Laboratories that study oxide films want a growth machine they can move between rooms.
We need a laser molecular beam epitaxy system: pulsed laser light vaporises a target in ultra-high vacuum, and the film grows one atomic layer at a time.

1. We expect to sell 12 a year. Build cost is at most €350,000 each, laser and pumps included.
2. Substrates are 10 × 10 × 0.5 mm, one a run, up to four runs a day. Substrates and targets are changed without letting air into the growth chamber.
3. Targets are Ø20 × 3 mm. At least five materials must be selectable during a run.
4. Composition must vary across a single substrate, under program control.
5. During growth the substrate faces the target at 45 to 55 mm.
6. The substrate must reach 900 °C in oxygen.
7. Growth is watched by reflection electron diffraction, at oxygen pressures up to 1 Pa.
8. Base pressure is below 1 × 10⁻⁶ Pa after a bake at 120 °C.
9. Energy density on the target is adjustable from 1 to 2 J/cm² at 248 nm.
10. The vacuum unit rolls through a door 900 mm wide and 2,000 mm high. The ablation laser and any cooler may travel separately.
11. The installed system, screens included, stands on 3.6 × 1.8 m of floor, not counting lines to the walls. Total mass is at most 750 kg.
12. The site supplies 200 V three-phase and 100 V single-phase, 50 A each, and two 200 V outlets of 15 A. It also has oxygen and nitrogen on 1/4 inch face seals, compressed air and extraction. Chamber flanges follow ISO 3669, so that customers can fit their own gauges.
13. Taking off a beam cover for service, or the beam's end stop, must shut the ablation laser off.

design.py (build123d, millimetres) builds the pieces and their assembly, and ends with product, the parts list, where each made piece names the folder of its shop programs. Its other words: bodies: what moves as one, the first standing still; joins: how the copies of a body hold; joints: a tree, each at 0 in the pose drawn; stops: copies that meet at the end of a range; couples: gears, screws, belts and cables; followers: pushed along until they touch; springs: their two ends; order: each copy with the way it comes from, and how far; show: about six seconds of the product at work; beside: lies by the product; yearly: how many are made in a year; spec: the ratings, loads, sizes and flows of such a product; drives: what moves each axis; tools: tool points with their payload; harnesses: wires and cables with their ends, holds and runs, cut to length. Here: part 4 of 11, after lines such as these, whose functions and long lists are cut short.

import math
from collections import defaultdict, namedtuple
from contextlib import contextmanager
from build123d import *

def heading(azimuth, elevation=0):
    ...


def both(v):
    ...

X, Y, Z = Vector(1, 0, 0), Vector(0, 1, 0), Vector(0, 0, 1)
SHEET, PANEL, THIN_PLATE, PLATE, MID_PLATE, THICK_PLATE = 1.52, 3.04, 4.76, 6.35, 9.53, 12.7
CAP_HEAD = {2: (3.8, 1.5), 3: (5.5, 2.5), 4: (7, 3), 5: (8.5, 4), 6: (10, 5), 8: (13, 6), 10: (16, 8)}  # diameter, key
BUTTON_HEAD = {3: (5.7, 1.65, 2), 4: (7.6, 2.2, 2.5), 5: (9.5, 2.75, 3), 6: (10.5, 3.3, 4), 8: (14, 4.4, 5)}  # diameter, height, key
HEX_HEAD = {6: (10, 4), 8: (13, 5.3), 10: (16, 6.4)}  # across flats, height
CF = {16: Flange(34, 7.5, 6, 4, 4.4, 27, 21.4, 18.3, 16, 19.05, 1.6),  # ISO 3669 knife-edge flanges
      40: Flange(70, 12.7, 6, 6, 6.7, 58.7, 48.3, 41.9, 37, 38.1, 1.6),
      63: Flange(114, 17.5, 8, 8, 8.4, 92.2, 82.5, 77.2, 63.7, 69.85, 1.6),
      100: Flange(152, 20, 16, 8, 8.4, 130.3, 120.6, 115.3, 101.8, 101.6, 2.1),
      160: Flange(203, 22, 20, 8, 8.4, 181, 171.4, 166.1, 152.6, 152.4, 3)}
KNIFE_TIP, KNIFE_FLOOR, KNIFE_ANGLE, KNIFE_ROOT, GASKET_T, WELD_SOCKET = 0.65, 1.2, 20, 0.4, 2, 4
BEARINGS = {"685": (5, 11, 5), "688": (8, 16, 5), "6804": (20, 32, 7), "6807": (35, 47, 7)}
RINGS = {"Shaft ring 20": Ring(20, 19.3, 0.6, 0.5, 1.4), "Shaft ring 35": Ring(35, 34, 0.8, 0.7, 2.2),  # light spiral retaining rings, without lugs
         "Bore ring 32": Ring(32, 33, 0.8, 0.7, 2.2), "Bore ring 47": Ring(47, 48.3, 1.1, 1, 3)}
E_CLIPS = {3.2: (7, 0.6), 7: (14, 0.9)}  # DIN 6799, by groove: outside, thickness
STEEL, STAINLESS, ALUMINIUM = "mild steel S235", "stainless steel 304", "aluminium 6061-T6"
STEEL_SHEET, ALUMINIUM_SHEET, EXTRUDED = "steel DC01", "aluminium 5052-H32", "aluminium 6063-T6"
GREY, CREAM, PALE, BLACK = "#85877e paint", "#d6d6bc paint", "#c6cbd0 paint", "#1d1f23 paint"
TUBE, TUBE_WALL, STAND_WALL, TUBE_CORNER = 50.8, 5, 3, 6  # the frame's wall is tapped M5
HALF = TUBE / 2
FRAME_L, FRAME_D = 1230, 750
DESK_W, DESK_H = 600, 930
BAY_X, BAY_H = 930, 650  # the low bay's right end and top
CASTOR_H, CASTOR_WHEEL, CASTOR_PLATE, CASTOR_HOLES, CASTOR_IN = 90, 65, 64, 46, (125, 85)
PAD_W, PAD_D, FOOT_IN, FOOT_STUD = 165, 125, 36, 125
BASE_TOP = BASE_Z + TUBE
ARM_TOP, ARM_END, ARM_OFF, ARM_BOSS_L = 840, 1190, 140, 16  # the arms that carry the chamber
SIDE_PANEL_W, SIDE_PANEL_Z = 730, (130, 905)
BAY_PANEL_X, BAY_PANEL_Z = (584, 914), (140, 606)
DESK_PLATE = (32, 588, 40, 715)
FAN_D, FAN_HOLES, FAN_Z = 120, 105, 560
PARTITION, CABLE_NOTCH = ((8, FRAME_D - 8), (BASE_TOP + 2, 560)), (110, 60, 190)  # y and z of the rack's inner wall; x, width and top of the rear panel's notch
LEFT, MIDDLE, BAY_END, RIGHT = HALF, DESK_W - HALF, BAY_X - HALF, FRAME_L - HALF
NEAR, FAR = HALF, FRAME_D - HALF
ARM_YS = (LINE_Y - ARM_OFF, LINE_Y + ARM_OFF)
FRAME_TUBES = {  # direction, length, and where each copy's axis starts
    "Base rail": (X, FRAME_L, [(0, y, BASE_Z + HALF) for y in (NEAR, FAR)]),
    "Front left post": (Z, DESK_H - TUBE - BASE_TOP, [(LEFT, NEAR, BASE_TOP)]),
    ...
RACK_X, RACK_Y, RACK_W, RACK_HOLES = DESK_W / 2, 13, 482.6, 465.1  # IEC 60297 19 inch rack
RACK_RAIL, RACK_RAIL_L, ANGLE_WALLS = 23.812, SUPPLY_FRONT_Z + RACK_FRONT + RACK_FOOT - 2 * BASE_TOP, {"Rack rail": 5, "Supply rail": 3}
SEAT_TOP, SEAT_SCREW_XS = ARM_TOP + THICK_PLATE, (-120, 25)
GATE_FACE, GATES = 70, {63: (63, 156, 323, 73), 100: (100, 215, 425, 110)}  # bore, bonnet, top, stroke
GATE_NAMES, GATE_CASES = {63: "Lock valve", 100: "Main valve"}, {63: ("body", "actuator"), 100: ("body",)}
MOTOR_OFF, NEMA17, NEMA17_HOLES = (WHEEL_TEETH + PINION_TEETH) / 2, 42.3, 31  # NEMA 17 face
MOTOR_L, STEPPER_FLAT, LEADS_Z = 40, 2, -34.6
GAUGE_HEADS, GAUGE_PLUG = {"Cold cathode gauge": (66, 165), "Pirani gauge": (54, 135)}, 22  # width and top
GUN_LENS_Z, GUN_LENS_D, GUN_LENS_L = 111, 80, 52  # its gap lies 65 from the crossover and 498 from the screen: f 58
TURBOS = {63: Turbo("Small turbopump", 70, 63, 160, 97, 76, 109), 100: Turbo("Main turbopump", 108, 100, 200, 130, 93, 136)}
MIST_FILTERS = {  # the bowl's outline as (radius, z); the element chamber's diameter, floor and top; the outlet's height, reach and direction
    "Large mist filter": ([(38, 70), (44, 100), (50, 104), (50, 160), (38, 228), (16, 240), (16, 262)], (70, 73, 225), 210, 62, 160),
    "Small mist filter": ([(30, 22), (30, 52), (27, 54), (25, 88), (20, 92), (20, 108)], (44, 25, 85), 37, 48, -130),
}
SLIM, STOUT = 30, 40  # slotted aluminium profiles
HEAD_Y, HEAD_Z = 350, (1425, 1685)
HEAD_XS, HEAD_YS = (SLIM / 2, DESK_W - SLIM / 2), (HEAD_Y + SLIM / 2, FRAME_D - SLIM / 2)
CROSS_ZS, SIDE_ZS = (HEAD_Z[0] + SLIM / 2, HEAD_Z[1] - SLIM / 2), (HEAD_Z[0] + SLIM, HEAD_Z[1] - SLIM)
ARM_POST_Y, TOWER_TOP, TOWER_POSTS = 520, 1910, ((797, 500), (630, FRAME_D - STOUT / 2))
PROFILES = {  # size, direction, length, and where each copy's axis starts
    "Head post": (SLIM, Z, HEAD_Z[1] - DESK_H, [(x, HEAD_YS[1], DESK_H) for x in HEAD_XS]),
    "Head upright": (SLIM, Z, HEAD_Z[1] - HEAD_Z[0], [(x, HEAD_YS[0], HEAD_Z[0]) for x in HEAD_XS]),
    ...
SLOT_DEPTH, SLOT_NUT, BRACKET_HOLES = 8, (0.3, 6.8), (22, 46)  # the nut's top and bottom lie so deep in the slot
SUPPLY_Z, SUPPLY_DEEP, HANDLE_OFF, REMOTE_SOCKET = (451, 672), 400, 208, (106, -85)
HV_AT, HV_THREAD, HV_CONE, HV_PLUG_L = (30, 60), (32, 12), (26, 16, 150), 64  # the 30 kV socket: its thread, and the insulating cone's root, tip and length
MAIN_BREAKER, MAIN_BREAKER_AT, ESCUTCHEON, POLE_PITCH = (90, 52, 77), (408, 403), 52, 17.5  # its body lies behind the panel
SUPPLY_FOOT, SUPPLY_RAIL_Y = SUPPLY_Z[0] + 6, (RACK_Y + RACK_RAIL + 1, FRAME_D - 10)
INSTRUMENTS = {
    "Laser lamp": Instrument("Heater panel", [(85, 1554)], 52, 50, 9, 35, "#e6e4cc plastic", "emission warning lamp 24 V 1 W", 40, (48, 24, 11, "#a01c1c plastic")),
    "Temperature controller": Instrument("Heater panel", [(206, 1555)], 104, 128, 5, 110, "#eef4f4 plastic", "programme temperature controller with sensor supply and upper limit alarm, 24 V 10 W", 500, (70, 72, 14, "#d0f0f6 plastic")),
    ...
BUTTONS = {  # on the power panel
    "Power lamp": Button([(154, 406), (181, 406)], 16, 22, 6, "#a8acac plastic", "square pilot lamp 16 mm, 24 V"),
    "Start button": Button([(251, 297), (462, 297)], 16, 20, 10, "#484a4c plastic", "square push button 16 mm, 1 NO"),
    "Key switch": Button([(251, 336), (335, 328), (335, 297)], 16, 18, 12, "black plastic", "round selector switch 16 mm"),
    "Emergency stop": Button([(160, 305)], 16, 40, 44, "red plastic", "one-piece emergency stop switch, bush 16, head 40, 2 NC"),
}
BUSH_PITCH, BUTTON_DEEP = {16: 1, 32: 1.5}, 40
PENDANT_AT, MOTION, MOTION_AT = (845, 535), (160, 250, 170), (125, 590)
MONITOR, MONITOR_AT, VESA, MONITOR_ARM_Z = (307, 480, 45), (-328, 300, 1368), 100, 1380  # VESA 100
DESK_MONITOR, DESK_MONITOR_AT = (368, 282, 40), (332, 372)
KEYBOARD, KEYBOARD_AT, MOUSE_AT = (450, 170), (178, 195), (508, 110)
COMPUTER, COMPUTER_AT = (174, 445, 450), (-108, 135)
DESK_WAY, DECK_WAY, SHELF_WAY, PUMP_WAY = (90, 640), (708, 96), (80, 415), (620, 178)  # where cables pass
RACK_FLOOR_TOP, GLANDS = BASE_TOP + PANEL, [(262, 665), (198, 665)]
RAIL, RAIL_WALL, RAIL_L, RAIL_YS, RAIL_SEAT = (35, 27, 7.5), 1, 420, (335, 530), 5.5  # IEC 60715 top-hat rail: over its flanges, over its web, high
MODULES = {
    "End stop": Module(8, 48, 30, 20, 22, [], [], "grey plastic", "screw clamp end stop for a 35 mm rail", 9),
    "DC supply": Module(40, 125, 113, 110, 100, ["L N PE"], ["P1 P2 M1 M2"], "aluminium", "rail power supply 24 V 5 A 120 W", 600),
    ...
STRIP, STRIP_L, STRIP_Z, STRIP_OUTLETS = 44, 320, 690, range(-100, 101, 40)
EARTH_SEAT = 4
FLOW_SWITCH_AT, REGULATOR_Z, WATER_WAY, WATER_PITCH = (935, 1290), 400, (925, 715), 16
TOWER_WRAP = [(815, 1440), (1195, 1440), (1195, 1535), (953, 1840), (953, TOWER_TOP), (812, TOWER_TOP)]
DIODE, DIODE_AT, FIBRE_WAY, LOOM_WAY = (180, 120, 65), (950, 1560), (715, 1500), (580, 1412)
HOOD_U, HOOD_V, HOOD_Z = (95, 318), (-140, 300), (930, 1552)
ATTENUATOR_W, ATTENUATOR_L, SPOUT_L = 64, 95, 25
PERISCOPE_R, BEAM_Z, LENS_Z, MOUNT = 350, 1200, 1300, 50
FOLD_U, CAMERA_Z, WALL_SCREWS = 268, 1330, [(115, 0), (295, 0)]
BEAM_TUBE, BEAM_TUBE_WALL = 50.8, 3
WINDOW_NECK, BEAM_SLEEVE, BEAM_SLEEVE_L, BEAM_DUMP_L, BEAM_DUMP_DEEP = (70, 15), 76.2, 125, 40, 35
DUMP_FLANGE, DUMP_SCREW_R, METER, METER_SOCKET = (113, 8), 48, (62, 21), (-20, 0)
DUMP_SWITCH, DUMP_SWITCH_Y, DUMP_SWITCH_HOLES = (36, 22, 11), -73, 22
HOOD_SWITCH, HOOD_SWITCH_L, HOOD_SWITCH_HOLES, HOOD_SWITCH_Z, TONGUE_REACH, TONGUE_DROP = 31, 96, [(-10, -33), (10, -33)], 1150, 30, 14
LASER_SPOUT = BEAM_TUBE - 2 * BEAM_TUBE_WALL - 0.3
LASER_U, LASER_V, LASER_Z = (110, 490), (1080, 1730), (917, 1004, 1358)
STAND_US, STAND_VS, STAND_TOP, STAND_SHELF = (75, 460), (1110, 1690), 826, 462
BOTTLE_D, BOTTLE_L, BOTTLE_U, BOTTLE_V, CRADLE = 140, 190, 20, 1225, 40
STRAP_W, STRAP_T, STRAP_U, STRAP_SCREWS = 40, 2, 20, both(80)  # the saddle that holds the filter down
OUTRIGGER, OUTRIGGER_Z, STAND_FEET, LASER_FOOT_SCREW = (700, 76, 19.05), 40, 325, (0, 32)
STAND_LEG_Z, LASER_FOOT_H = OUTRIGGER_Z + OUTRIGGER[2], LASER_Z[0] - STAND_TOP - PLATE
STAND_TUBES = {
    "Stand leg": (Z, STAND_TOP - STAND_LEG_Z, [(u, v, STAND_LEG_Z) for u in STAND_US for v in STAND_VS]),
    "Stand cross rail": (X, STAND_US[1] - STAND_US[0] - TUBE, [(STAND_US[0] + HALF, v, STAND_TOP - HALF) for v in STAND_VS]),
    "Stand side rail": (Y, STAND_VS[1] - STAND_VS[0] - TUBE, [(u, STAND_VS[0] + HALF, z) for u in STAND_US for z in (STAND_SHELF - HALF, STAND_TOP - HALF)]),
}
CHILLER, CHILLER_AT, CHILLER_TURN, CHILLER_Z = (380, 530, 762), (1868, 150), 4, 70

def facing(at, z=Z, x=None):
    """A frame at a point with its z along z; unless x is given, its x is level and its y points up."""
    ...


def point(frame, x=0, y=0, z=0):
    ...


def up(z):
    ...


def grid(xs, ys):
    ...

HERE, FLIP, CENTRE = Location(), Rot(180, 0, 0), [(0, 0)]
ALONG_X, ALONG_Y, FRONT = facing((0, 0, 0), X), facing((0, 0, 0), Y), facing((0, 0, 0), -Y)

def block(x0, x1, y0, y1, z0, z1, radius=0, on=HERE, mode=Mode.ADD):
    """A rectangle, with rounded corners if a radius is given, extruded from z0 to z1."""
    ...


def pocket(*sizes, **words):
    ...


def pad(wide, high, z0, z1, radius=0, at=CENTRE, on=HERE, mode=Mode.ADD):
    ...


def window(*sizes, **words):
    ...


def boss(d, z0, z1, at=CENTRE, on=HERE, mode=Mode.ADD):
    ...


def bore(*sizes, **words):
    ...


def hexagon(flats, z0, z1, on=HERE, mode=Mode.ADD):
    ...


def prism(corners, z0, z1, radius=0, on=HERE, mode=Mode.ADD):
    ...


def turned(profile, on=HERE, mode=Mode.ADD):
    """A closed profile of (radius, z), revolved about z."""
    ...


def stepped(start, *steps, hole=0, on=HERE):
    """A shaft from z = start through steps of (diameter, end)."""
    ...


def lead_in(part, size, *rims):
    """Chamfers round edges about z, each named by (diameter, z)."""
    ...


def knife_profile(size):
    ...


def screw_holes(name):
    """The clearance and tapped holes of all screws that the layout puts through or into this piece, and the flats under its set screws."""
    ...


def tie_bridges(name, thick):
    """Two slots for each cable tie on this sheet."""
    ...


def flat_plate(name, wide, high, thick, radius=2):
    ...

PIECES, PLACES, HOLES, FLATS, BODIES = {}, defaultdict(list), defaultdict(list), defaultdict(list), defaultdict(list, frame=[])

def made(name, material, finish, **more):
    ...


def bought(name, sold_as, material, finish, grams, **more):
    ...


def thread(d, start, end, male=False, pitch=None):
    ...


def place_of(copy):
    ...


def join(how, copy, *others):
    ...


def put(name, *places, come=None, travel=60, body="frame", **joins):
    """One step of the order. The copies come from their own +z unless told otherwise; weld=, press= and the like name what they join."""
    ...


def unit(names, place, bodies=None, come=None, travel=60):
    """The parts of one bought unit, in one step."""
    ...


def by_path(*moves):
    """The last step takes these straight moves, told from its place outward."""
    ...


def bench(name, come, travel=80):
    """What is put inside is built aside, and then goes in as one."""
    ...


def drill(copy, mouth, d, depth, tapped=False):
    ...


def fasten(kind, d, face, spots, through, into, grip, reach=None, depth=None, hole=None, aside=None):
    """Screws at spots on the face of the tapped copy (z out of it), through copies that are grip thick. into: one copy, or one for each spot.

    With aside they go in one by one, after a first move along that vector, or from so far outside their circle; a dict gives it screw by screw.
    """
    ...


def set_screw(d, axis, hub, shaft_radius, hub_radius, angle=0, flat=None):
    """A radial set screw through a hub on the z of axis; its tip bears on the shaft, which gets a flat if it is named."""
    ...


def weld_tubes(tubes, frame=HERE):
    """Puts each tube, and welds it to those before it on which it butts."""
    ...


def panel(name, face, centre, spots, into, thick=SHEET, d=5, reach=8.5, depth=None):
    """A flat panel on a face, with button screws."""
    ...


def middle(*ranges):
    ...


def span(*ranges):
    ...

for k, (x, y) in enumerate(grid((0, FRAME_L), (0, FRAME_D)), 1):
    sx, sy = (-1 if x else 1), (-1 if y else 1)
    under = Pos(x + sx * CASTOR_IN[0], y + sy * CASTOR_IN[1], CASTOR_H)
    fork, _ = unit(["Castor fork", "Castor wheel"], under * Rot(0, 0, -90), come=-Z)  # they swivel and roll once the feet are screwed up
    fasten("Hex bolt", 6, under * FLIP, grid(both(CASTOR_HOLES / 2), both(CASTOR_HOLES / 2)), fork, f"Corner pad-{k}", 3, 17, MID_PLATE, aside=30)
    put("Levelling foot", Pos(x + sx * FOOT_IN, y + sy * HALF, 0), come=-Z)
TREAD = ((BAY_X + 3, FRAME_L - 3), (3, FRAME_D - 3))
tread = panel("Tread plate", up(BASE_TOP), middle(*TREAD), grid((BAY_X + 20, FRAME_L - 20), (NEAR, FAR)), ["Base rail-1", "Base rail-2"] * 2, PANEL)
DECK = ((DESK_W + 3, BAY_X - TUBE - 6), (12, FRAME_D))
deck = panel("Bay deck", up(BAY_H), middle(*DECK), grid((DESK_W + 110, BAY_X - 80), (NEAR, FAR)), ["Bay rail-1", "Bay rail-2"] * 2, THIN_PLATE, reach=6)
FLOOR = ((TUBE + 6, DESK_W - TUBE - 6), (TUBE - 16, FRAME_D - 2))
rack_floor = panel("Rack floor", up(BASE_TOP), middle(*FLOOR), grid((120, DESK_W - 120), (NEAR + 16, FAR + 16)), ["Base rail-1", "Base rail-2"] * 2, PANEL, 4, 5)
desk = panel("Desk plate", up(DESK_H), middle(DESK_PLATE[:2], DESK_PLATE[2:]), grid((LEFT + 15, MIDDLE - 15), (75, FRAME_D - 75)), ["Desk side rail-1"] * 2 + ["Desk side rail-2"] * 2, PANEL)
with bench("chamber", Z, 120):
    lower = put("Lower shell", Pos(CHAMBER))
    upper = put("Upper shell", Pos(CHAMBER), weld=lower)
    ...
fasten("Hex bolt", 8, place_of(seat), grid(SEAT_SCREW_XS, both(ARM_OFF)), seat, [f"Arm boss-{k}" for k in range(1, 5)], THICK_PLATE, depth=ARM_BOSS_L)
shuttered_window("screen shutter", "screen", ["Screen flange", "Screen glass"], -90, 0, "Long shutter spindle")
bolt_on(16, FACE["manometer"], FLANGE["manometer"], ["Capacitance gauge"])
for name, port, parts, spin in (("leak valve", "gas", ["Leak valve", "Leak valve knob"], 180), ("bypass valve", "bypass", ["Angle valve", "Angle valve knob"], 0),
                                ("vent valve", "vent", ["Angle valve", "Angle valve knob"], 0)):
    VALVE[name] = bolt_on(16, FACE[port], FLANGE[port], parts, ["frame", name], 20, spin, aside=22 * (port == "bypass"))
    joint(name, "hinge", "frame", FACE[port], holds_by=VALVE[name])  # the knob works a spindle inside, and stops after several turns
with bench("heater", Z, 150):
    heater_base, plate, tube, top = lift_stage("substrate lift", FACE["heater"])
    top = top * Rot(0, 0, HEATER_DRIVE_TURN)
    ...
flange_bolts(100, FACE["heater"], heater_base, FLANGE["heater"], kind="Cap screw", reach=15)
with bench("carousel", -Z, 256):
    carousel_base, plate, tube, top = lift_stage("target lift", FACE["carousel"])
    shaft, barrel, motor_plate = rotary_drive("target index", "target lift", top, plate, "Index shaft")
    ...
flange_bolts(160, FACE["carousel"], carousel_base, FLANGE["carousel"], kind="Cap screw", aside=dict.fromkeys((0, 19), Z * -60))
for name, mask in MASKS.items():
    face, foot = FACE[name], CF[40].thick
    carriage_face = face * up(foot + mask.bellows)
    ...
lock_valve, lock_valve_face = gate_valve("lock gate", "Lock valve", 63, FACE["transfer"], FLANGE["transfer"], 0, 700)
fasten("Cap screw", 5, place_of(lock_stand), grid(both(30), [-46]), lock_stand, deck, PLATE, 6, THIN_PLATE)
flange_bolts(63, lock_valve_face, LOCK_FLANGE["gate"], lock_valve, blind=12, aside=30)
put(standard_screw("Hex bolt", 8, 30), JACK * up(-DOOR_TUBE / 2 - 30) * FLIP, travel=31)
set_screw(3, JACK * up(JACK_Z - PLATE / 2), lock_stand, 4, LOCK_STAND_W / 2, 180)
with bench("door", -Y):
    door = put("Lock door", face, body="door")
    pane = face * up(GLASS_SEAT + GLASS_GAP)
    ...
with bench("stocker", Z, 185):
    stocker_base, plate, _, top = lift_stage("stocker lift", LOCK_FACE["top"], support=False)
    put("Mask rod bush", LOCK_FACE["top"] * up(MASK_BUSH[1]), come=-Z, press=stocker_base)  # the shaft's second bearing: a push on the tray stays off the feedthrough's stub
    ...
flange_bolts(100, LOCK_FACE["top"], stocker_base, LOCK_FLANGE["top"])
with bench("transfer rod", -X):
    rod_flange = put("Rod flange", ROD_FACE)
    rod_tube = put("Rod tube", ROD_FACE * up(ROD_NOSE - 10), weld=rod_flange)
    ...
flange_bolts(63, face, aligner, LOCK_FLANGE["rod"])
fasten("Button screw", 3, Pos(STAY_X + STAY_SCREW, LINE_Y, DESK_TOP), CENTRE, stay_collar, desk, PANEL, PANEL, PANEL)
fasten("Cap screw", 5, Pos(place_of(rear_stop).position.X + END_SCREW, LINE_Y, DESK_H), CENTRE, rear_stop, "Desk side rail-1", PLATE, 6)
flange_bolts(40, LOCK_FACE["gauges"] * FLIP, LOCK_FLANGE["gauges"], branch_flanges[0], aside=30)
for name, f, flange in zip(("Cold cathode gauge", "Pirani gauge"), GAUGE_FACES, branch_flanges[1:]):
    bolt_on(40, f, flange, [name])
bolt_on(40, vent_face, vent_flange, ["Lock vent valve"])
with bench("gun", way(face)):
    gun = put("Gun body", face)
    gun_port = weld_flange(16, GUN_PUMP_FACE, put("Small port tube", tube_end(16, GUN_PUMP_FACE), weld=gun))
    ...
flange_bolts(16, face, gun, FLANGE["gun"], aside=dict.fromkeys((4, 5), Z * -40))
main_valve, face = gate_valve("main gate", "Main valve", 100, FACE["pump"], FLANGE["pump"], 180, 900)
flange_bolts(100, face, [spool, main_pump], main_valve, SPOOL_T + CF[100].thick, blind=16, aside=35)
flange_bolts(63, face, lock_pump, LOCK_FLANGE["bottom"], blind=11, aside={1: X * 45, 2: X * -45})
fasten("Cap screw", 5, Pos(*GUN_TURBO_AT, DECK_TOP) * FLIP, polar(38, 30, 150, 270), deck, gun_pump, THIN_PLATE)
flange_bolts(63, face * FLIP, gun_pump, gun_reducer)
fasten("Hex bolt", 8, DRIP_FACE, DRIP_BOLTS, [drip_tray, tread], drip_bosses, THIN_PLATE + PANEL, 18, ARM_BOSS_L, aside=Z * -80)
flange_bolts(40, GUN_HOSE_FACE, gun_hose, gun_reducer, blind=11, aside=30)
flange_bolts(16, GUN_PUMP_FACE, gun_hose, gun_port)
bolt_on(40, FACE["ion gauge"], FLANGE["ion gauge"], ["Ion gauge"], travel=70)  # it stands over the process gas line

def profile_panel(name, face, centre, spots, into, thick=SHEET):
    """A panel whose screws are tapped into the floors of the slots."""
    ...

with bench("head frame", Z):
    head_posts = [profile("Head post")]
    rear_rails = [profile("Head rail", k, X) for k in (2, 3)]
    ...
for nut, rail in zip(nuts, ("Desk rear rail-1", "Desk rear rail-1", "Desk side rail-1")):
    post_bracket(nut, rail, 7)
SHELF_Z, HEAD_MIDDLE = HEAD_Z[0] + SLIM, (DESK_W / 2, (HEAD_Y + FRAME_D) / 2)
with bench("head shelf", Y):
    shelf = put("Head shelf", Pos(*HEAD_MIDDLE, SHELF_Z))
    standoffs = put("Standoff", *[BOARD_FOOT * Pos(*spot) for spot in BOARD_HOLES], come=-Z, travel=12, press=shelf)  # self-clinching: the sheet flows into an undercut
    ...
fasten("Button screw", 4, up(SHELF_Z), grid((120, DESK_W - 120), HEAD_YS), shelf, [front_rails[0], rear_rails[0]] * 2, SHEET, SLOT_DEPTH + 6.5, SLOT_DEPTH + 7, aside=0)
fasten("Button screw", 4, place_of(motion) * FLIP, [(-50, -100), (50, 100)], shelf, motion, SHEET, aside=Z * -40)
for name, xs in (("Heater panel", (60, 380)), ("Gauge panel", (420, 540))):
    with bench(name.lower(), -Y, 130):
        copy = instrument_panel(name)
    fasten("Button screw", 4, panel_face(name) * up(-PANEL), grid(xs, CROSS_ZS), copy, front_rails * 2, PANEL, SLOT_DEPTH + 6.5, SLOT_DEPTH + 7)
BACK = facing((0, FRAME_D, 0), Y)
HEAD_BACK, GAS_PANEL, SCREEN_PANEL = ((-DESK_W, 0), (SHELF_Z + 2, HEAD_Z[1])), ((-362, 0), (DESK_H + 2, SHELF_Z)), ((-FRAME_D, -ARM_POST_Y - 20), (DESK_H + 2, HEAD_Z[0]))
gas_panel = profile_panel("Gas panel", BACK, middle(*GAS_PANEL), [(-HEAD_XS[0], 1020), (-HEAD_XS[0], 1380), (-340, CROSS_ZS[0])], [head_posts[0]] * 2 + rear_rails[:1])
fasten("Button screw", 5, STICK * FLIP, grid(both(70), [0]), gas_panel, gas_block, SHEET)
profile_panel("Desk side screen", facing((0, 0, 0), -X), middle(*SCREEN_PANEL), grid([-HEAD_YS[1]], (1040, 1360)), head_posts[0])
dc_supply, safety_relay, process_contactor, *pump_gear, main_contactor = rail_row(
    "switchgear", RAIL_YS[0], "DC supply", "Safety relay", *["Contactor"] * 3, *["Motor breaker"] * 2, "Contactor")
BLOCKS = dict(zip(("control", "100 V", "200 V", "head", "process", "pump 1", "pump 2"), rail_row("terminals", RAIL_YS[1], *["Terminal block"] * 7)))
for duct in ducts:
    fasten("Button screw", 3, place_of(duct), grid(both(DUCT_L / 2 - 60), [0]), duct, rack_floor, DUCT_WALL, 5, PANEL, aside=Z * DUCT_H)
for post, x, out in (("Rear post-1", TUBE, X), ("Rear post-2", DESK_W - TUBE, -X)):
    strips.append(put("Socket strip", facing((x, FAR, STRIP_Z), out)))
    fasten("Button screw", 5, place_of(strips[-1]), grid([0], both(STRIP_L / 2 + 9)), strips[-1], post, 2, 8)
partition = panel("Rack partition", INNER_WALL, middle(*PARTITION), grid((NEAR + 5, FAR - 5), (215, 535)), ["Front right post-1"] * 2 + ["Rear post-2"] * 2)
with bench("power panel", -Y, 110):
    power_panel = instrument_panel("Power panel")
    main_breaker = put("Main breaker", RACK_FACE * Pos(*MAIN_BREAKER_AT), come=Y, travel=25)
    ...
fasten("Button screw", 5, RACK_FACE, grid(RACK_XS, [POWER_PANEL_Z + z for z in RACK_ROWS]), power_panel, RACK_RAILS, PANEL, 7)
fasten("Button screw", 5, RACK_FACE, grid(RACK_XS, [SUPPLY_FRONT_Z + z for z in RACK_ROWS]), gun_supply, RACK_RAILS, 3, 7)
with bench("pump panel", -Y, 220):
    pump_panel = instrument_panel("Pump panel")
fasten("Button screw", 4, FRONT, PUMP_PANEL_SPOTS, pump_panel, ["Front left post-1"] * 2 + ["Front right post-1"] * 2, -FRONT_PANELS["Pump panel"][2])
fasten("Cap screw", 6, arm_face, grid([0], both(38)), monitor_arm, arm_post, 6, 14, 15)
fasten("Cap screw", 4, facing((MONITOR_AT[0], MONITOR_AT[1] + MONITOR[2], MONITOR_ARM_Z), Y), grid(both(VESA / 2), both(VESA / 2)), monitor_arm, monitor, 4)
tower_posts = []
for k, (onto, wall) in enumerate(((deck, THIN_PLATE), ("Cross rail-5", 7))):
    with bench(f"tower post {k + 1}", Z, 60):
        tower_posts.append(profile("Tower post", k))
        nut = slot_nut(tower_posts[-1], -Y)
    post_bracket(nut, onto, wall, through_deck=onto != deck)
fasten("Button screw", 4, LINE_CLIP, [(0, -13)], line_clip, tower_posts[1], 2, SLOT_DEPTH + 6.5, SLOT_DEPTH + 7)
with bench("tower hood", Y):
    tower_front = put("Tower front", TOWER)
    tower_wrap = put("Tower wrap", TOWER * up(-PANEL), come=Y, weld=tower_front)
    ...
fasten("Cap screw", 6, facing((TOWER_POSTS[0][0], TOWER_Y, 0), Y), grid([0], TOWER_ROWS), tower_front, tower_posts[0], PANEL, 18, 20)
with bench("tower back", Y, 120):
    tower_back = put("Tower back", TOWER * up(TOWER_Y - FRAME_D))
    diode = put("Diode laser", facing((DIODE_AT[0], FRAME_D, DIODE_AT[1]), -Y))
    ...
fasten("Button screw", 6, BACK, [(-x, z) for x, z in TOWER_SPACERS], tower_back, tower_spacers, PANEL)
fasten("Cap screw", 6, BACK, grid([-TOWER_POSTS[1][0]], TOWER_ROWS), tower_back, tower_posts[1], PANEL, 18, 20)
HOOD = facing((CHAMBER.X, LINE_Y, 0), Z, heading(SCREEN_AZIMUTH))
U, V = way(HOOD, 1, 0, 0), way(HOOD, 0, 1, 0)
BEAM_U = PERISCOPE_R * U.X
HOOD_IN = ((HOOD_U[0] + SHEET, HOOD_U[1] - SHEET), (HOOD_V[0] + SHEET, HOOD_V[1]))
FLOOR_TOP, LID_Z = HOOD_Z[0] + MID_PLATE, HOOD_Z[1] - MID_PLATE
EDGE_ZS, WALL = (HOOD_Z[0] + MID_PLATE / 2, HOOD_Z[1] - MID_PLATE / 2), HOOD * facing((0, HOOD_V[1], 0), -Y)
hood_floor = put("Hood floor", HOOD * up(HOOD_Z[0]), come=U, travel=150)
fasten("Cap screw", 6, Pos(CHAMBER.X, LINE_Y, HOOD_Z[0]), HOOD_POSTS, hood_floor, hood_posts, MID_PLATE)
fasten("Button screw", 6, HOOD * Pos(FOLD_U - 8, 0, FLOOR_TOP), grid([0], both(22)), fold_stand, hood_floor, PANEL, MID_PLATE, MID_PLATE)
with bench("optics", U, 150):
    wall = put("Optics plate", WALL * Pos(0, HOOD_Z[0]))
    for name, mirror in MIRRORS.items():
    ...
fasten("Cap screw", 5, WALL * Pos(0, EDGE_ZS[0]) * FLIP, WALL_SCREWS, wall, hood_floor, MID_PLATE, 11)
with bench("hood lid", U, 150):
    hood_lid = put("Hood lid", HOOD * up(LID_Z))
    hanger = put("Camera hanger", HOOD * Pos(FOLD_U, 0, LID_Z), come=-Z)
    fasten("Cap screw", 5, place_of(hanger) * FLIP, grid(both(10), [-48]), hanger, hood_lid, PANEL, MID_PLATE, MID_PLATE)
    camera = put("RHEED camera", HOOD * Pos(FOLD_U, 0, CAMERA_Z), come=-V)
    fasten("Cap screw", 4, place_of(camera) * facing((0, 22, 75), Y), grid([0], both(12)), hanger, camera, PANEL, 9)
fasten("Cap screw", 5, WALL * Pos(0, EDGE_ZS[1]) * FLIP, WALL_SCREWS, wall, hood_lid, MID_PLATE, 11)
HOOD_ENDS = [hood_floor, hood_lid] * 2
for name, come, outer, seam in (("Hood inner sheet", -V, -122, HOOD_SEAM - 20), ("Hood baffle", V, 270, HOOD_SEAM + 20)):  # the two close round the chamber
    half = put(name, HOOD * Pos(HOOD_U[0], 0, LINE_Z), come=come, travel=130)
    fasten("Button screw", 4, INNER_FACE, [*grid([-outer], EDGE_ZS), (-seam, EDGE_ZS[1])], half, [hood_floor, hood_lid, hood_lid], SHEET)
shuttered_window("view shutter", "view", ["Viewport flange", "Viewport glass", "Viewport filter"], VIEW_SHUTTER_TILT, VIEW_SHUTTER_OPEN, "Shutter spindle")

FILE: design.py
# ---- Ablation laser
with bench("laser", V, 120):
    weld_tubes(STAND_TUBES, HOOD)
    for k, v in enumerate(STAND_VS, 1):
        outrigger = put("Stand outrigger", HOOD * Pos(*middle(STAND_US), v, OUTRIGGER_Z), come=-Z, weld=[f"Stand leg-{k}", f"Stand leg-{k + 2}"])
        put("Levelling foot", *[place_of(outrigger) * Pos(u, 0, -OUTRIGGER_Z) for u in both(STAND_FEET)], come=-Z, travel=90)
    STAND_MIDDLE = HOOD * Pos(*middle(STAND_US, STAND_VS))
    stand_shelf = put("Stand shelf", HOOD * Pos(BOTTLE_U, BOTTLE_V, STAND_SHELF), come=U, travel=500, weld=["Stand side rail-1", "Stand side rail-3"])
    stand_top = put("Stand top", STAND_MIDDLE * up(STAND_TOP), weld=["Stand side rail-2", "Stand side rail-4"])
    BOTTLE_RISE, strap_seat = math.sqrt(BOTTLE_D ** 2 - CRADLE ** 2) / 2, place_of(stand_shelf) * Pos(STRAP_U, 0, THIN_PLATE)
    bottle = put("Halogen filter", HOOD * facing((BOTTLE_U, BOTTLE_V, strap_seat.position.Z + BOTTLE_RISE), X), come=Z, rests=stand_shelf)
    strap = put("Filter saddle", strap_seat, travel=145, clamp=bottle)
    fasten("Button screw", 5, strap_seat, grid([0], STRAP_SCREWS), strap, stand_shelf, STRAP_T, 8, THIN_PLATE)
    LASER_FEET = grid((LASER_U[0] + 45, LASER_U[1] - 45), (LASER_V[0] + 70, LASER_V[1] - 90))
    with bench("laser head", Z):
        laser = unit(["Laser base", "Laser cabinet", "Laser panel"], HOOD * Pos(LASER_U[0], LASER_V[0], LASER_Z[0]))
        laser_feet = put("Laser foot", *[HOOD * Pos(*spot, STAND_TOP + PLATE) * Rot(0, 0, 180 * (k + 1)) for k, spot in enumerate(LASER_FEET)], come=-Z)
    for foot in laser_feet:
        drill(laser[0], place_of(foot) * up(LASER_FOOT_H) * FLIP, 10, 18, True)
        fasten("Button screw", 6, place_of(foot), [LASER_FOOT_SCREW], foot, stand_top, 6, PLATE, PLATE, aside=70)
    attenuator = put("Attenuator", HOOD * facing((BEAM_U, LASER_V[0], BEAM_Z), -Y))
    beam_tube = put("Beam tube", place_of(attenuator) * up(ATTENUATOR_L))
    for collar in (attenuator, beam_tube):
        set_screw(4, place_of(collar) * up(12), collar, LASER_SPOUT / 2, BEAM_TUBE / 2, 90)
set_screw(4, WALL * Pos(BEAM_U, BEAM_Z, -MID_PLATE / 2), wall, BEAM_TUBE / 2, HOOD_IN[0][1] - BEAM_U)  # a knock on the stand cannot bare the beam
unit(["Chiller", "Chiller lid", "Chiller base"], Pos(*CHILLER_AT, 0) * Rot(0, 0, CHILLER_TURN), come=-Y)


# ---- What holds and feeds the lines
def tie_mount(on, at, out, along, aside):
    """Screwed into the slot of a profile, and bonded to all else."""
    face = facing(at, out, along)
    mount = put("Tie mount", face)
    by_path(out * 15, aside)
    if on.rpartition("-")[0] in PROFILES:
        fasten("Button screw", 4, face, [(13, 0)], mount, on, 3, SLOT_DEPTH + 6.5, SLOT_DEPTH + 7, aside=aside)
    else:
        join("glue", mount, on)
    return mount


TIE_MOUNTS = {"panel left": panel_pads[0], "panel right": panel_pads[1],
              "seat": tie_mount(seat, (1365, 420, SEAT_TOP), Z, X, Y * 80),
              "hood floor": tie_mount(hood_floor, point(HOOD, 145, 180, FLOOR_TOP), Z, U, U * 220),
              "hood lid": tie_mount(hood_lid, point(HOOD, FOLD_U + 32, 60, LID_Z), -Z, V, U * 60),
              "head": tie_mount(rear_rails[1], (500, FRAME_D - SLIM, CROSS_ZS[1]), -Y, X, Z * 60),
              **{name: tie_mount("Chamber arm-2", (x, ARM_YS[1], ARM_TOP - TUBE), -Z, X, Z * -80) for name, x in (("root", 1010), ("tip", 1160))},
              "tower": tie_mount(tower_posts[0], (TOWER_POSTS[0][0] - STOUT / 2, TOWER_POSTS[0][1], 1620), -X, -Z, X * -20),
              **{name: tie_mount("Cross rail-5", (DESK_W + HALF, y, BAY_H - TUBE), -Z, X, X * 70) for name, y in (("console", 480), ("inner", 665))},
              "outer": tie_mount("Cross rail-6", (BAY_END, 665, BAY_H - TUBE), -Z, X, X * 70),
              "desk": tie_mount("Desk side rail-2", (MIDDLE, 470, DESK_H - TUBE), -Z, Y, X * 70),
              "riser": tie_mount("Rear post-2", (MIDDLE, FRAME_D - TUBE, 690), -Y, Z, Y * -70),
              **{f"desk {name}": tie_mount("Rear post-1", (LEFT, FRAME_D - TUBE, z), -Y, Z, X * -70) for name, z in (("foot", 340), ("top", 790))},
              "water": tie_mount("Bay post-2", (BAY_X, FAR, 570), X, Z, Y * 70),
              "lock exhaust": tie_mount("Bay post-1", (BAY_END, TUBE, 326), Y, X, X * -70),
              "main exhaust": tie_mount("Cross rail-6", (BAY_END, 190, BAY_H - TUBE), -Z, X, X * -70)}
BRIDGES = {**{name: (shelf, (x, y, SHELF_Z + SHEET), Z, X) for name, x, y in (("lock", 515, 530), ("turn", 340, 580), ("heater", 505, 580), ("fan", 390, 640), ("carousel", 495, 640))},
           **{name: (tower_wrap, (x, LOOM_WAY[0], TOWER_WRAP[0][1]), -Z, X) for name, x in (("skirt", 900), ("wrap", 1040))},
           "riser": (tower_back, (675, FRAME_D, 1500), -Y, Z), "rack floor": (rack_floor, (520, PUMP_WAY[0], RACK_FLOOR_TOP), Z, X),
           "tread": (tread, (BAY_X + 22, 600, BASE_TOP + PANEL), Z, X)}
regulator = put("Air regulator", facing((BAY_END, FRAME_D - TUBE, REGULATOR_Z), -Y))
by_path(Y * -5, X * 120, Y * 150)
fasten("Button screw", 4, place_of(regulator), grid(both(14), [70]), regulator, "Bay post-2", 2, 6, aside=Z * 30)
LEFT_SIDE, REAR_SIDE = facing((0, FRAME_D / 2, 0), -X), facing((0, FRAME_D, 0), Y)
PANEL_ROWS, BAY_ROWS = (250, 790), (190, 570)
panel("Side panel", LEFT_SIDE, (0, *middle(SIDE_PANEL_Z)), grid(both(FRAME_D / 2 - HALF), PANEL_ROWS), ["Rear post-1"] * 2 + ["Front left post-1"] * 2)
computer = unit(["Computer", "Computer bezel"], Pos(*COMPUTER_AT, 0), come=-X)

# ---- Covers that go on after the wiring
profile_panel("Head lid", up(HEAD_Z[1]), HEAD_MIDDLE, grid((120, DESK_W - 120), HEAD_YS), [front_rails[1], rear_rails[1]] * 2)
profile_panel("Head back", BACK, middle(*HEAD_BACK), grid([-x for x in HEAD_XS], (1500, 1620)), [head_posts[0]] * 2 + [head_posts[1]] * 2)
with bench("hood cover", U, 240):
    hood_cover = put("Hood cover", HOOD * up(HOOD_Z[0]))
    tongue = put("Hood switch tongue", place_of(hood_switch) * facing((HOOD_SWITCH / 2 + TONGUE_REACH, -TONGUE_DROP, HOOD_SWITCH / 2), -X))
    fasten("Button screw", 4, place_of(tongue) * FLIP, grid(both(12), [0]), hood_cover, tongue, SHEET, depth=5)
fasten("Button screw", 4, HOOD * facing((HOOD_IN[0][1], 0, 0), X), grid((-110, 270), EDGE_ZS), hood_cover, HOOD_ENDS, SHEET)
fasten("Button screw", 4, HOOD * facing((0, HOOD_IN[1][0], 0), -Y), grid([130], EDGE_ZS), hood_cover, HOOD_ENDS, SHEET)
with bench("rear panel", Y):
    rear_place = REAR_SIDE * Pos(-DESK_W / 2, *middle(SIDE_PANEL_Z))
    rear_panel = put("Rear panel", rear_place)
    fan = put("Rack fan", REAR_SIDE * Pos(-DESK_W / 2, FAN_Z), come=-Y)
    fasten("Button screw", 4, place_of(fan), grid(both(FAN_HOLES / 2), both(FAN_HOLES / 2)), rear_panel, fan, SHEET)
fasten("Button screw", 5, REAR_SIDE, grid((-LEFT - 8, 8 - MIDDLE), PANEL_ROWS), rear_panel, ["Rear post-1"] * 2 + ["Rear post-2"] * 2, SHEET)
bay_screws = (BAY_PANEL_X[0] + 8, BAY_PANEL_X[1] - 8)
bay_panel = panel("Bay front panel", FRONT, middle(BAY_PANEL_X, BAY_PANEL_Z), grid(bay_screws, BAY_ROWS), ["Front right post-1"] * 2 + ["Bay post-1"] * 2)
panel("Bay rear panel", REAR_SIDE, (-middle(BAY_PANEL_X)[0], *middle(BAY_PANEL_Z)), grid([-x for x in bay_screws], BAY_ROWS), ["Rear post-2"] * 2 + ["Bay post-2"] * 2)
pendant = put("Pendant socket", FRONT * Pos(*PENDANT_AT, SHEET))
fasten("Button screw", 3, place_of(pendant) * FLIP, grid(both(16), [0]), bay_panel, pendant, SHEET)
drill(bay_panel, place_of(pendant), 16.5, SHEET)

# ======== Sockets and terminals of the bought units, each in its unit's own coordinates
Socket = namedtuple("Socket", "mouth by pins")  # z of mouth points out of it; pins: where single terminals lie on it
PLUGS = {  # the mouth's width, height (0: round) and depth, and how far the plug stands out
    "M12 power": (12.4, 0, 9, 46), "M12": (12.4, 0, 9, 40), "BNC": (12, 0, 8, 28), "C13": (25, 17, 17, 44),
    "D-sub 9": (19, 10.5, 6, 34), "D-sub 15": (27.5, 10.5, 6, 34), "D-sub 25": (41, 10.5, 6, 34), "USB-A": (13, 5.5, 12, 24), "HDMI": (15, 5.5, 9, 30),
    "RJ45": (12, 10, 13, 22), "JST PH": (0, 0, 0, 3), "pluggable": (0, 0, 0, 10), "ferrule": (4.5, 0, 8, 5), "ring": (0, 0, 0, 11),
}


def plug_sizes(by):
    return next((sizes for kind, sizes in PLUGS.items() if by.startswith(kind)), (0, 0, 0, 0))


def socket(at, out, by, row=None):
    return Socket(facing(at, out, row), by, None)


def terminals(at, out, pitch, *tiers, rise=0, by="ferrule"):
    pins = {name: ((k - (len(tier.split()) - 1) / 2) * pitch, level * rise) for level, tier in enumerate(tiers) for k, name in enumerate(tier.split())}
    return Socket(facing(at, out), by, pins)


def behind(name, x=0, y=0):
    return (x, y, -INSTRUMENTS[name].deep), -Z


MOTOR_LEADS, DIODE_PORTS = ((0, -NEMA17 / 2, LEADS_Z), -Y), [(WATER_WAY[0] - DIODE_AT[0] + x, FRAME_D - WATER_WAY[1]) for x in both(WATER_PITCH / 2)]
CHILLER_PORTS, FIBRE_OUTLET = [(60, 200), (110, 200)], (DIODE[0] / 2 + 30, 12 - DIODE[1] / 2, FRAME_D - FIBRE_WAY[0])
SOCKETS = {
    **{name: {side: terminals((0, y * m.high / 2, 0.55 * m.shoulder + RAIL_SEAT), Y * y, m.wide / max(len(t.split()) for t in m.front + m.rear), *tiers, rise=0.25 * m.shoulder)
              for side, y, tiers in (("front", -1, m.front), ("rear", 1, m.rear)) if tiers} for name, m in MODULES.items()},
    **{name: {"tabs": terminals((0, 0, -BUTTON_DEEP), -Z, 6, "1 2")} for name in BUTTONS},
    "Emergency stop": {"tabs": terminals((0, 4, -BUTTON_DEEP), -Z, 8, "11 12", "21 22", rise=8)},
    "Main breaker": {side: terminals((0, y, -MAIN_BREAKER[2]), -Z, POLE_PITCH, poles) for side, y, poles in (("line", 14, "7 9 1 3 5"), ("load", -14, "8 10 2 4 6"))},
    "Branch breaker": {"tabs": terminals(*behind("Branch breaker", y=5), 16, "1 3", "2 4", rise=10)},
    "Earth stud": {"ring": socket((0, 0, EARTH_SEAT), -Y, "ring M5", Z)},
    "Socket strip": {"lead": socket((0, -STRIP_L / 2, 30), -Y, "lead"), **{k: socket((0, y, STRIP), Z, "C13") for k, y in enumerate(STRIP_OUTLETS, 1)}},
    "Rack fan": {"lead": socket((FAN_D / 2, -40, -25), X, "lead")},
    "Rotary pump": {"lead": socket((0, 372, 140), Y, "lead")},
    **{name: {"outlet": socket(heading(angle) * reach + Z * z, heading(angle), "fitting")} for name, (*_, z, reach, angle) in MIST_FILTERS.items()},
    "Turbo controller": {"pump": socket(*behind("Turbo controller"), "M12 power"), "mains": socket(*behind("Turbo controller", y=38), "C13"),
                         "remote": socket(*behind("Turbo controller", y=-38), "D-sub 9")},
    **{f"{t.label} case": {"drive": socket((0, -t.foot / 2 - 39, 0.76 * t.high), -Y, "M12 power")} for t in TURBOS.values()},
    "Gun supply": {"remote": socket((*REMOTE_SOCKET, 9), Z, "D-sub 9"), **{name: socket((x, y, -SUPPLY_DEEP), -Z, by) for name, x, y, by in (
        ("sensor", 170, 60, "M12 8"), ("diode", 110, 60, "M12 power"), ("coils", -40, 60, "D-sub 15"), ("console", 170, -20, "M12 8"),
        ("interlock", 90, -20, "D-sub 9"), ("heater", 30, -20, "D-sub 9"), ("pendant", 170, -65, "M12 8"), ("mains", -40, -65, "C13"))}},
    "Gun console": {"lead": socket((0, -INSTRUMENTS["Gun console"].high / 2, INSTRUMENTS["Gun console"].proud / 2), -Y, "lead")},
    "Pendant socket": {"front": socket((0, -40, 14), -Y, "lead"), "rear": socket((0, 0, -10), -Z, "lead")},
    "HV plug": {"cable": socket((0, 0, HV_PLUG_L), Z, "mould")},
    "Gun cathode": {"lead": socket((0, 0, 70), Z, "lead")},
    "Gun coil": {"lead": socket((-33, 0, 19), -X, "lead")},
    "Gun lens": {"lead": socket((-GUN_LENS_D / 2, 0, 30), -X, "lead")},
    "Energy meter": {"signal": socket((*METER_SOCKET, BEAM_DUMP_L - BEAM_DUMP_DEEP + 1), Z, "BNC")},
    "Dump switch": {"lead": socket((-DUMP_SWITCH[0] / 2, 0, DUMP_SWITCH[2] / 2), -X, "lead")},
    "Motion controller": {"computer": socket((-55, -MOTION[1] / 2, 140), -Y, "RJ45"), **{name: socket((MOTION[0] / 2, y, z), X, by) for name, y, z, by in (
        ("turn home", -65, 35, "M12 4"), ("turn", -35, 35, "M12 4"), ("index", -5, 35, "M12 4"), ("long mask", 25, 35, "M12 4"),
        ("short mask", 55, 35, "M12 4"), ("spin", 85, 35, "M12 power"), ("trigger", -25, 75, "BNC"), ("homes", 25, 75, "D-sub 25"), ("camera", 80, 75, "RJ45"),
        ("energy", 25, 110, "BNC"), ("board", -75, 145, "D-sub 15"), ("mains", 85, 140, "C13"))}},
    "Stepper motor": {"lead": socket(*MOTOR_LEADS, "lead")},
    "Spin motor": {"lead": socket(*MOTOR_LEADS, "lead")},
    "Mask motor": {"plug": socket(*MOTOR_LEADS, "JST PH 6")},
    "Home sensor": {"lead": socket((0, 0, 45), Z, "lead")},
    "Rod sensor": {"lead": socket((-12, 0, -11), -X, "lead")},
    **{f"{label} {GATE_CASES[size][-1]}": {name: socket((46, GATES[size][1] + 84, GATE_FACE / 2 + z), Y, by) for name, z, by in (("lead", 7, "lead"), ("air", -7, "fitting"))}
       for size, label in GATE_NAMES.items()},
    "Lock vent valve": {"lead": socket((-17, 0, 58), -X, "lead")},
    "Laser lamp": {"tabs": terminals(*behind("Laser lamp"), 10, "1 2")},
    "Panel meter": {"tabs": terminals(*behind("Panel meter"), 12, "1 2")},
    "Temperature controller": {name: terminals(*behind("Temperature controller", 28, y), 6, pins) for name, y, pins in (("supply", 0, "1 2"), ("output", 20, "1 2"), ("input", -35, "1 2 3 4"))},
    "Gauge display": {name: socket(*behind("Gauge display", x, y), by) for name, x, y, by in (
        ("board", -8, 50, "D-sub 9"), ("ion gauge", 0, 20, "M12 power"), ("manometer", 0, -10, "M12 4"), ("cold cathode", 20, -40, "RJ45"), ("Pirani", -4, -40, "RJ45"))},
    "Ion gauge": {"lead": socket((0, 0, 100), Z, "lead")},
    "Capacitance gauge": {"plug": socket((0, 0, 115), Z, "D-sub 9")},
    **{name: {"lead": socket((0, 0, top + GAUGE_PLUG), Z, "lead")} for name, (_, top) in GAUGE_HEADS.items()},
    "Pyrometer": {"plug": socket((0, 18, -20), Y, "M12 4")},
    "Focusing head": {"fibre": socket((-48, 0, 62), -X, "lead")},
    "Diode laser": {"current": socket((-50, DIODE[1] / 2, 30), Y, "lead"), "sensor": socket((-20, DIODE[1] / 2, 30), Y, "lead"), "fibre": socket(FIBRE_OUTLET, X, "lead"),
                    **{name: socket((x, -DIODE[1] / 2 - 20, z), -Y, "fitting") for name, (x, z) in zip(("in", "out"), DIODE_PORTS)}},
    "Thermal cut-out": {"lead": socket((0, 0, 16), Z, "lead")},
    "Flow switch": {"in": socket((0, 50, 20), Y, "fitting"), "out": socket((0, -50, 20), -Y, "fitting"), "lead": socket((0, 0, 40), Z, "lead")},
    "Hood switch": {"lead": socket((0, -HOOD_SWITCH_L - 20, HOOD_SWITCH / 2), -Y, "lead")},
    "RHEED camera": {"plug": socket((0, 0, 105), Z, "RJ45")},
    "Air regulator": {"in": socket((-36, 0, 30), -X, "fitting"), "lock gate": socket((42, 18, 30), Y, "fitting"), "main gate": socket((60, 0, 30), X, "fitting")},
    "Laser cabinet": {"trigger": socket((40, 0, 190), -Y, "BNC"), "interlock": socket((80, 0, 190), -Y, "M12 4"), "mains": socket((60, span(LASER_V)[0], 130), Y, "lead"),
                      **{name: socket((x, span(LASER_V)[0], 130), Y, "fitting") for name, x in (("exhaust", 180), ("premix", 260))}},
    "Halogen filter": {"in": socket((0, 0, BOTTLE_L), Z, "fitting"), "out": socket((0, 0, 0), -Z, "fitting")},
    "Chiller": {**{name: socket((x, CHILLER[1] + 20, z), Y, "fitting") for name, (x, z) in zip(("out", "in"), CHILLER_PORTS)}, "mains": socket((300, CHILLER[1], 130), Y, "lead")},
    "Computer": {name: socket((x, COMPUTER[1], z), Y, by) for name, x, z, by in (
        ("serial", 0, 120, "D-sub 9"), ("network", 20, 200, "RJ45"), ("keyboard", 20, 230, "USB-A"), ("mouse", 20, 255, "USB-A"),
        ("screen", 20, 285, "HDMI"), ("desk screen", 20, 315, "HDMI"), ("mains", 20, 390, "C13"))},
    "Monitor": {"video": socket((85, 0, -MONITOR[2]), -Z, "HDMI"), "mains": socket((-85, 0, -MONITOR[2]), -Z, "C13")},
    "Desk monitor": {"video": socket((-80, 75, -DESK_MONITOR[2]), -Z, "HDMI"), "mains": socket((-125, 75, -DESK_MONITOR[2]), -Z, "C13")},
    "Keyboard": {"lead": socket((-70, KEYBOARD[1] / 2, 6), Y, "lead")},
    "Mouse": {"lead": socket((0, 57, 6), Y, "lead")},
}


# ======== Pieces
# ---- Standard parts
def make_cap_screw(d, length):
    head, key = CAP_HEAD[d]
    with BuildPart() as part:
        turned([(0, -length), (0.4 * d, -length), (d / 2, 0.1 * d - length), (d / 2, 0), (head / 2, 0), (head / 2, 0.9 * d), (head / 2 - 0.1 * d, d), (0, d)])
        hexagon(key, 0.45 * d, d, mode=Mode.SUBTRACT)
    return part.part


def make_button_screw(d, length):
    head, high, key = BUTTON_HEAD[d]
    with BuildPart() as part:
        turned([(0, -length), (d / 2, -length), (d / 2, 0), (head / 2, 0), (head / 2, 0.15 * high), (0.44 * head, 0.55 * high), (0.62 * key, high), (0, high)])
        hexagon(key, 0.35 * high, high, mode=Mode.SUBTRACT)
    return part.part


def make_hex_bolt(d, length):
    flats, high = HEX_HEAD[d]
    with BuildPart() as part:
        boss(d, -length, 0)
        hexagon(flats, 0, high)
    return part.part


def make_set_screw(d, length):
    with BuildPart() as part:
        boss(d, -length, 0)
        hexagon(d / 2, -d / 2, 0, mode=Mode.SUBTRACT)
    return part.part


def make_cf_gasket(size):
    f = CF[size]
    with BuildPart() as part:
        stepped(-GASKET_T / 2, (f.recess - 0.15, GASKET_T / 2), hole=f.gasket_bore)
        lead_in(part, 0.2, *grid([f.recess - 0.15], both(GASKET_T / 2)))
        for side in (HERE, FLIP):  # the knives' bite
            turned(knife_profile(size), side, Mode.SUBTRACT)
    return part.part


def make_bearing_ring(size, inner):
    hole, outside, wide = BEARINGS[size]
    race = hole + 0.32 * (outside - hole)
    with BuildPart() as part:
        if inner:
            stepped(0, (race, wide), hole=hole)
        else:
            stepped(0, (outside, wide), hole=race + 0.1)
            for z in (0, wide - 0.3):  # the shields lie back from the faces
                bore(hole + 0.7 * (outside - hole), z, z + 0.3)
        lead_in(part, 0.2, *grid((hole, outside), (0, wide)))
    return part.part


def make_retaining_ring(name):
    r = RINGS[name]
    inner, outer = sorted((r.groove, r.groove + math.copysign(2 * r.wall, r.seat - r.groove)))
    with BuildPart() as part:
        stepped(0, (outer, r.thick), hole=inner)
        pocket(-1.5, 1.5, -outer, 0, 0, r.thick)
    return part.part


def make_e_clip(size):
    outside, thick = E_CLIPS[size]
    with BuildPart() as part:
        stepped(0, (outside, thick), hole=size)
        pocket(0, outside, -0.42 * size, 0.42 * size, 0, thick)
    return part.part


for size, grams in zip(CF, (3, 14, 40, 60, 88)):
    bought(f"CF{size} gasket", f"CF copper gasket CF{size}", "copper OFHC", "copper", grams)
for name, r in RINGS.items():
    bought(name, f"spiral retaining ring (circlip) for a {name.split()[0].lower()} of {r.seat}, groove {r.groove} x {r.slot}", "stainless spring steel 301", "stainless",
           round(0.025 * r.seat * r.wall * r.thick, 1), flexible=True)

for size in E_CLIPS:
    PIECES[f"E-clip {size}"] = {"bought": f"DIN6799 {size}", "material": "stainless spring steel 301", "finish": "stainless", "flexible": True}
for ring, grams in (("inner", 10), ("outer", 18)):
    for size in ("685", "688", "6804"):  # dry-lubricated, for vacuum
        PIECES[f"Bearing {size} {ring} ring"] = {"bought": f"BEARING {size}", "material": "stainless steel 440C"}
    bought(f"Bearing 6807 {ring} ring", "thin ball bearing 6807, 35 x 47 x 7", "bearing steel 100Cr6", "steel", grams)


# ---- Frame
def tube_wall(name):
    return STAND_WALL if name in STAND_TUBES else TUBE_WALL


def make_frame_tube(name):
    length, wall = {**FRAME_TUBES, **STAND_TUBES}[name][1], tube_wall(name)
    with BuildPart() as part:
        with BuildSketch():
            RectangleRounded(TUBE, TUBE, TUBE_CORNER)
            RectangleRounded(TUBE - 2 * wall, TUBE - 2 * wall, TUBE_CORNER - wall, mode=Mode.SUBTRACT)
        extrude(amount=length)
        screw_holes(name)
    return part.part


for name in FRAME_TUBES:
    made(name, STEEL, GREY)


@made("Tube cap", STEEL_SHEET, GREY)
def make_tube_cap():
    return flat_plate("Tube cap", TUBE - 2, TUBE - 2, SHEET, TUBE_CORNER - 1)


def angle_rail(name, leg, long):
    wall = ANGLE_WALLS[name]
    with BuildPart() as part:
        prism([(0, 0), (leg, 0), (leg, wall), (wall, wall), (wall, leg), (0, leg)], 0, long)
        screw_holes(name)
    return part.part


@made("Rack rail", STEEL, GREY)
def make_rack_rail():
    return angle_rail("Rack rail", RACK_RAIL, RACK_RAIL_L)


@made("Supply rail", STEEL, GREY)
def make_supply_rail():  # the gun's supply slides in on two of these
    return angle_rail("Supply rail", TUBE, *span(SUPPLY_RAIL_Y))


@made("Corner pad", STEEL, GREY, threads=[thread(16, *[(FOOT_IN, HALF, z) for z in both(MID_PLATE / 2)])])
def make_corner_pad():
    with BuildPart() as part:
        block(8, PAD_W, 8, PAD_D, -MID_PLATE / 2, MID_PLATE / 2, 5)
        bore(16, -MID_PLATE, MID_PLATE, [(FOOT_IN, HALF)])  # M16
        screw_holes("Corner pad")
    return part.part


@made("Arm boss", STEEL, GREY)
def make_arm_boss():
    with BuildPart() as part:
        boss(15.875, -ARM_BOSS_L, 0)
        lead_in(part, 2, (15.875, 0))  # for a weld that is dressed flush
        screw_holes("Arm boss")
    return part.part


CASTOR = "swivel castor, top plate 64 x 64, 65 x 30 nylon, 200 kg"


@bought("Castor fork", CASTOR, "steel", "zinc steel", 420)
def make_castor_fork():
    axle = CASTOR_WHEEL / 2 - CASTOR_H
    with BuildPart() as part:
        prism([(-15, -14), (22, -14), (32, axle - 9), (12, axle - 9)], -16.5, 16.5, 4, FRONT)
        pocket(-30, 60, -13.5, 13.5, -CASTOR_H, -18)
        pad(CASTOR_PLATE, CASTOR_PLATE, -3, 0, 6)
        boss(44, -14, -3)
        boss(10, -18, 18, [(22, axle)], FRONT)
        screw_holes("Castor fork")
    return part.part


@bought("Castor wheel", CASTOR, "PA6", "#dfe3e6 plastic", 110)
def make_castor_wheel():
    with BuildPart() as part:
        stepped(-13, (CASTOR_WHEEL, 13), hole=10, on=FRONT * Pos(22, CASTOR_WHEEL / 2 - CASTOR_H))
        fillet(part.edges().filter_by(GeomType.CIRCLE).group_by(SortBy.RADIUS)[-1], 4)
    return part.part


@bought("Levelling foot", "levelling foot M16 x 100, base 62, 1000 kg", "steel", "blackened steel", 380, threads=[thread(16, 32, FOOT_STUD, True)])
def make_levelling_foot():
    with BuildPart() as part:
        turned([(0, 0), (31, 0), (31, 7), (26, 14), (12, 22), (8, 22), (8, FOOT_STUD), (0, FOOT_STUD)])
        hexagon(19, 22, 32)
    return part.part


@made("Tread plate", ALUMINIUM_SHEET, "aluminium")
def make_tread_plate():
    wide, deep = span(*TREAD)
    with BuildPart() as part:
        pad(wide, deep, 0, PANEL, 3)
        with BuildSketch():  # the tread of the step, cut through
            for row, column in grid(range(3), range(8)):
                with Locations(((column - 3.5) * 30, 18 + row * 24 - deep / 2)):
                    SlotOverall(24, 5, rotation=45 if (row + column) % 2 else -45)
        extrude(amount=PANEL, mode=Mode.SUBTRACT)
        tie_bridges("Tread plate", PANEL)
        screw_holes("Tread plate")
    return part.part


@made("Bay deck", STEEL, CREAM)
def make_bay_deck():
    with BuildPart() as part:
        pad(*span(*DECK), 0, THIN_PLATE, 3)
        screw_holes("Bay deck")
    return part.part


@made("Rack floor", "galvanised steel DX51D", "zinc steel")
def make_rack_floor():
    with BuildPart() as part:
        pad(*span(*FLOOR), 0, PANEL, 3)
        window(10, 80, 0, PANEL, 4, grid(range(-180, 181, 24), [-250]))  # cooling air
        bore(32.3, 0, PANEL, GLANDS, Pos(*middle(*FLOOR)).inverse())
        tie_bridges("Rack floor", PANEL)
        screw_holes("Rack floor")
    return part.part


@made("Desk plate", STEEL, "#f1f4f4 paint")
def make_desk_plate():
    return flat_plate("Desk plate", *span(DESK_PLATE[:2], DESK_PLATE[2:]), PANEL, 5)


@made("Side panel", STEEL_SHEET, CREAM)
def make_side_panel():
    high, = span(SIDE_PANEL_Z)
    with BuildPart() as part:
        pad(SIDE_PANEL_W, high, 0, SHEET)
        window(84, 54, 0, SHEET, 2, grid(both(SIDE_PANEL_W / 2), both(high / 2)))  # round the rails' caps
        screw_holes("Side panel")
    return part.part


@made("Rear panel", STEEL_SHEET, CREAM)
def make_rear_panel():
    fan_y = FAN_Z - middle(SIDE_PANEL_Z)[0]
    with BuildPart() as part:
        pad(DESK_W - 40, *span(SIDE_PANEL_Z), 0, SHEET, 2)
        window(90, 6, 0, SHEET, 2.5, [(0, fan_y + 10 * k) for k in range(-4, 5)])
        window(CABLE_NOTCH[1], 2 * (CABLE_NOTCH[2] - SIDE_PANEL_Z[0]), 0, SHEET, 20, [(RACK_X - CABLE_NOTCH[0], -span(SIDE_PANEL_Z)[0] / 2)])  # the computer's cables
        screw_holes("Rear panel")
    return part.part


@bought("Rack fan", "mains axial fan 120 x 120 x 38, 115 V 15 W, 185 m3/h", "aluminium", "black paint", 520)
def make_rack_fan():
    with BuildPart() as part:
        pad(FAN_D, FAN_D, -38, 0, 6)
        bore(FAN_D - 6, -38, 0)
        boss(52, -36, 0)
        for a in (0, 90):
            pad(FAN_D - 2, 6, -4, 0, on=Rot(0, 0, a))
        with Locations(*[Rot(0, 0, 72 * k) * Pos(38, 0, -21) * Rot(35, 0, 0) for k in range(5)]):
            Box(31, 34, 1.5)
        screw_holes("Rack fan")
    return part.part
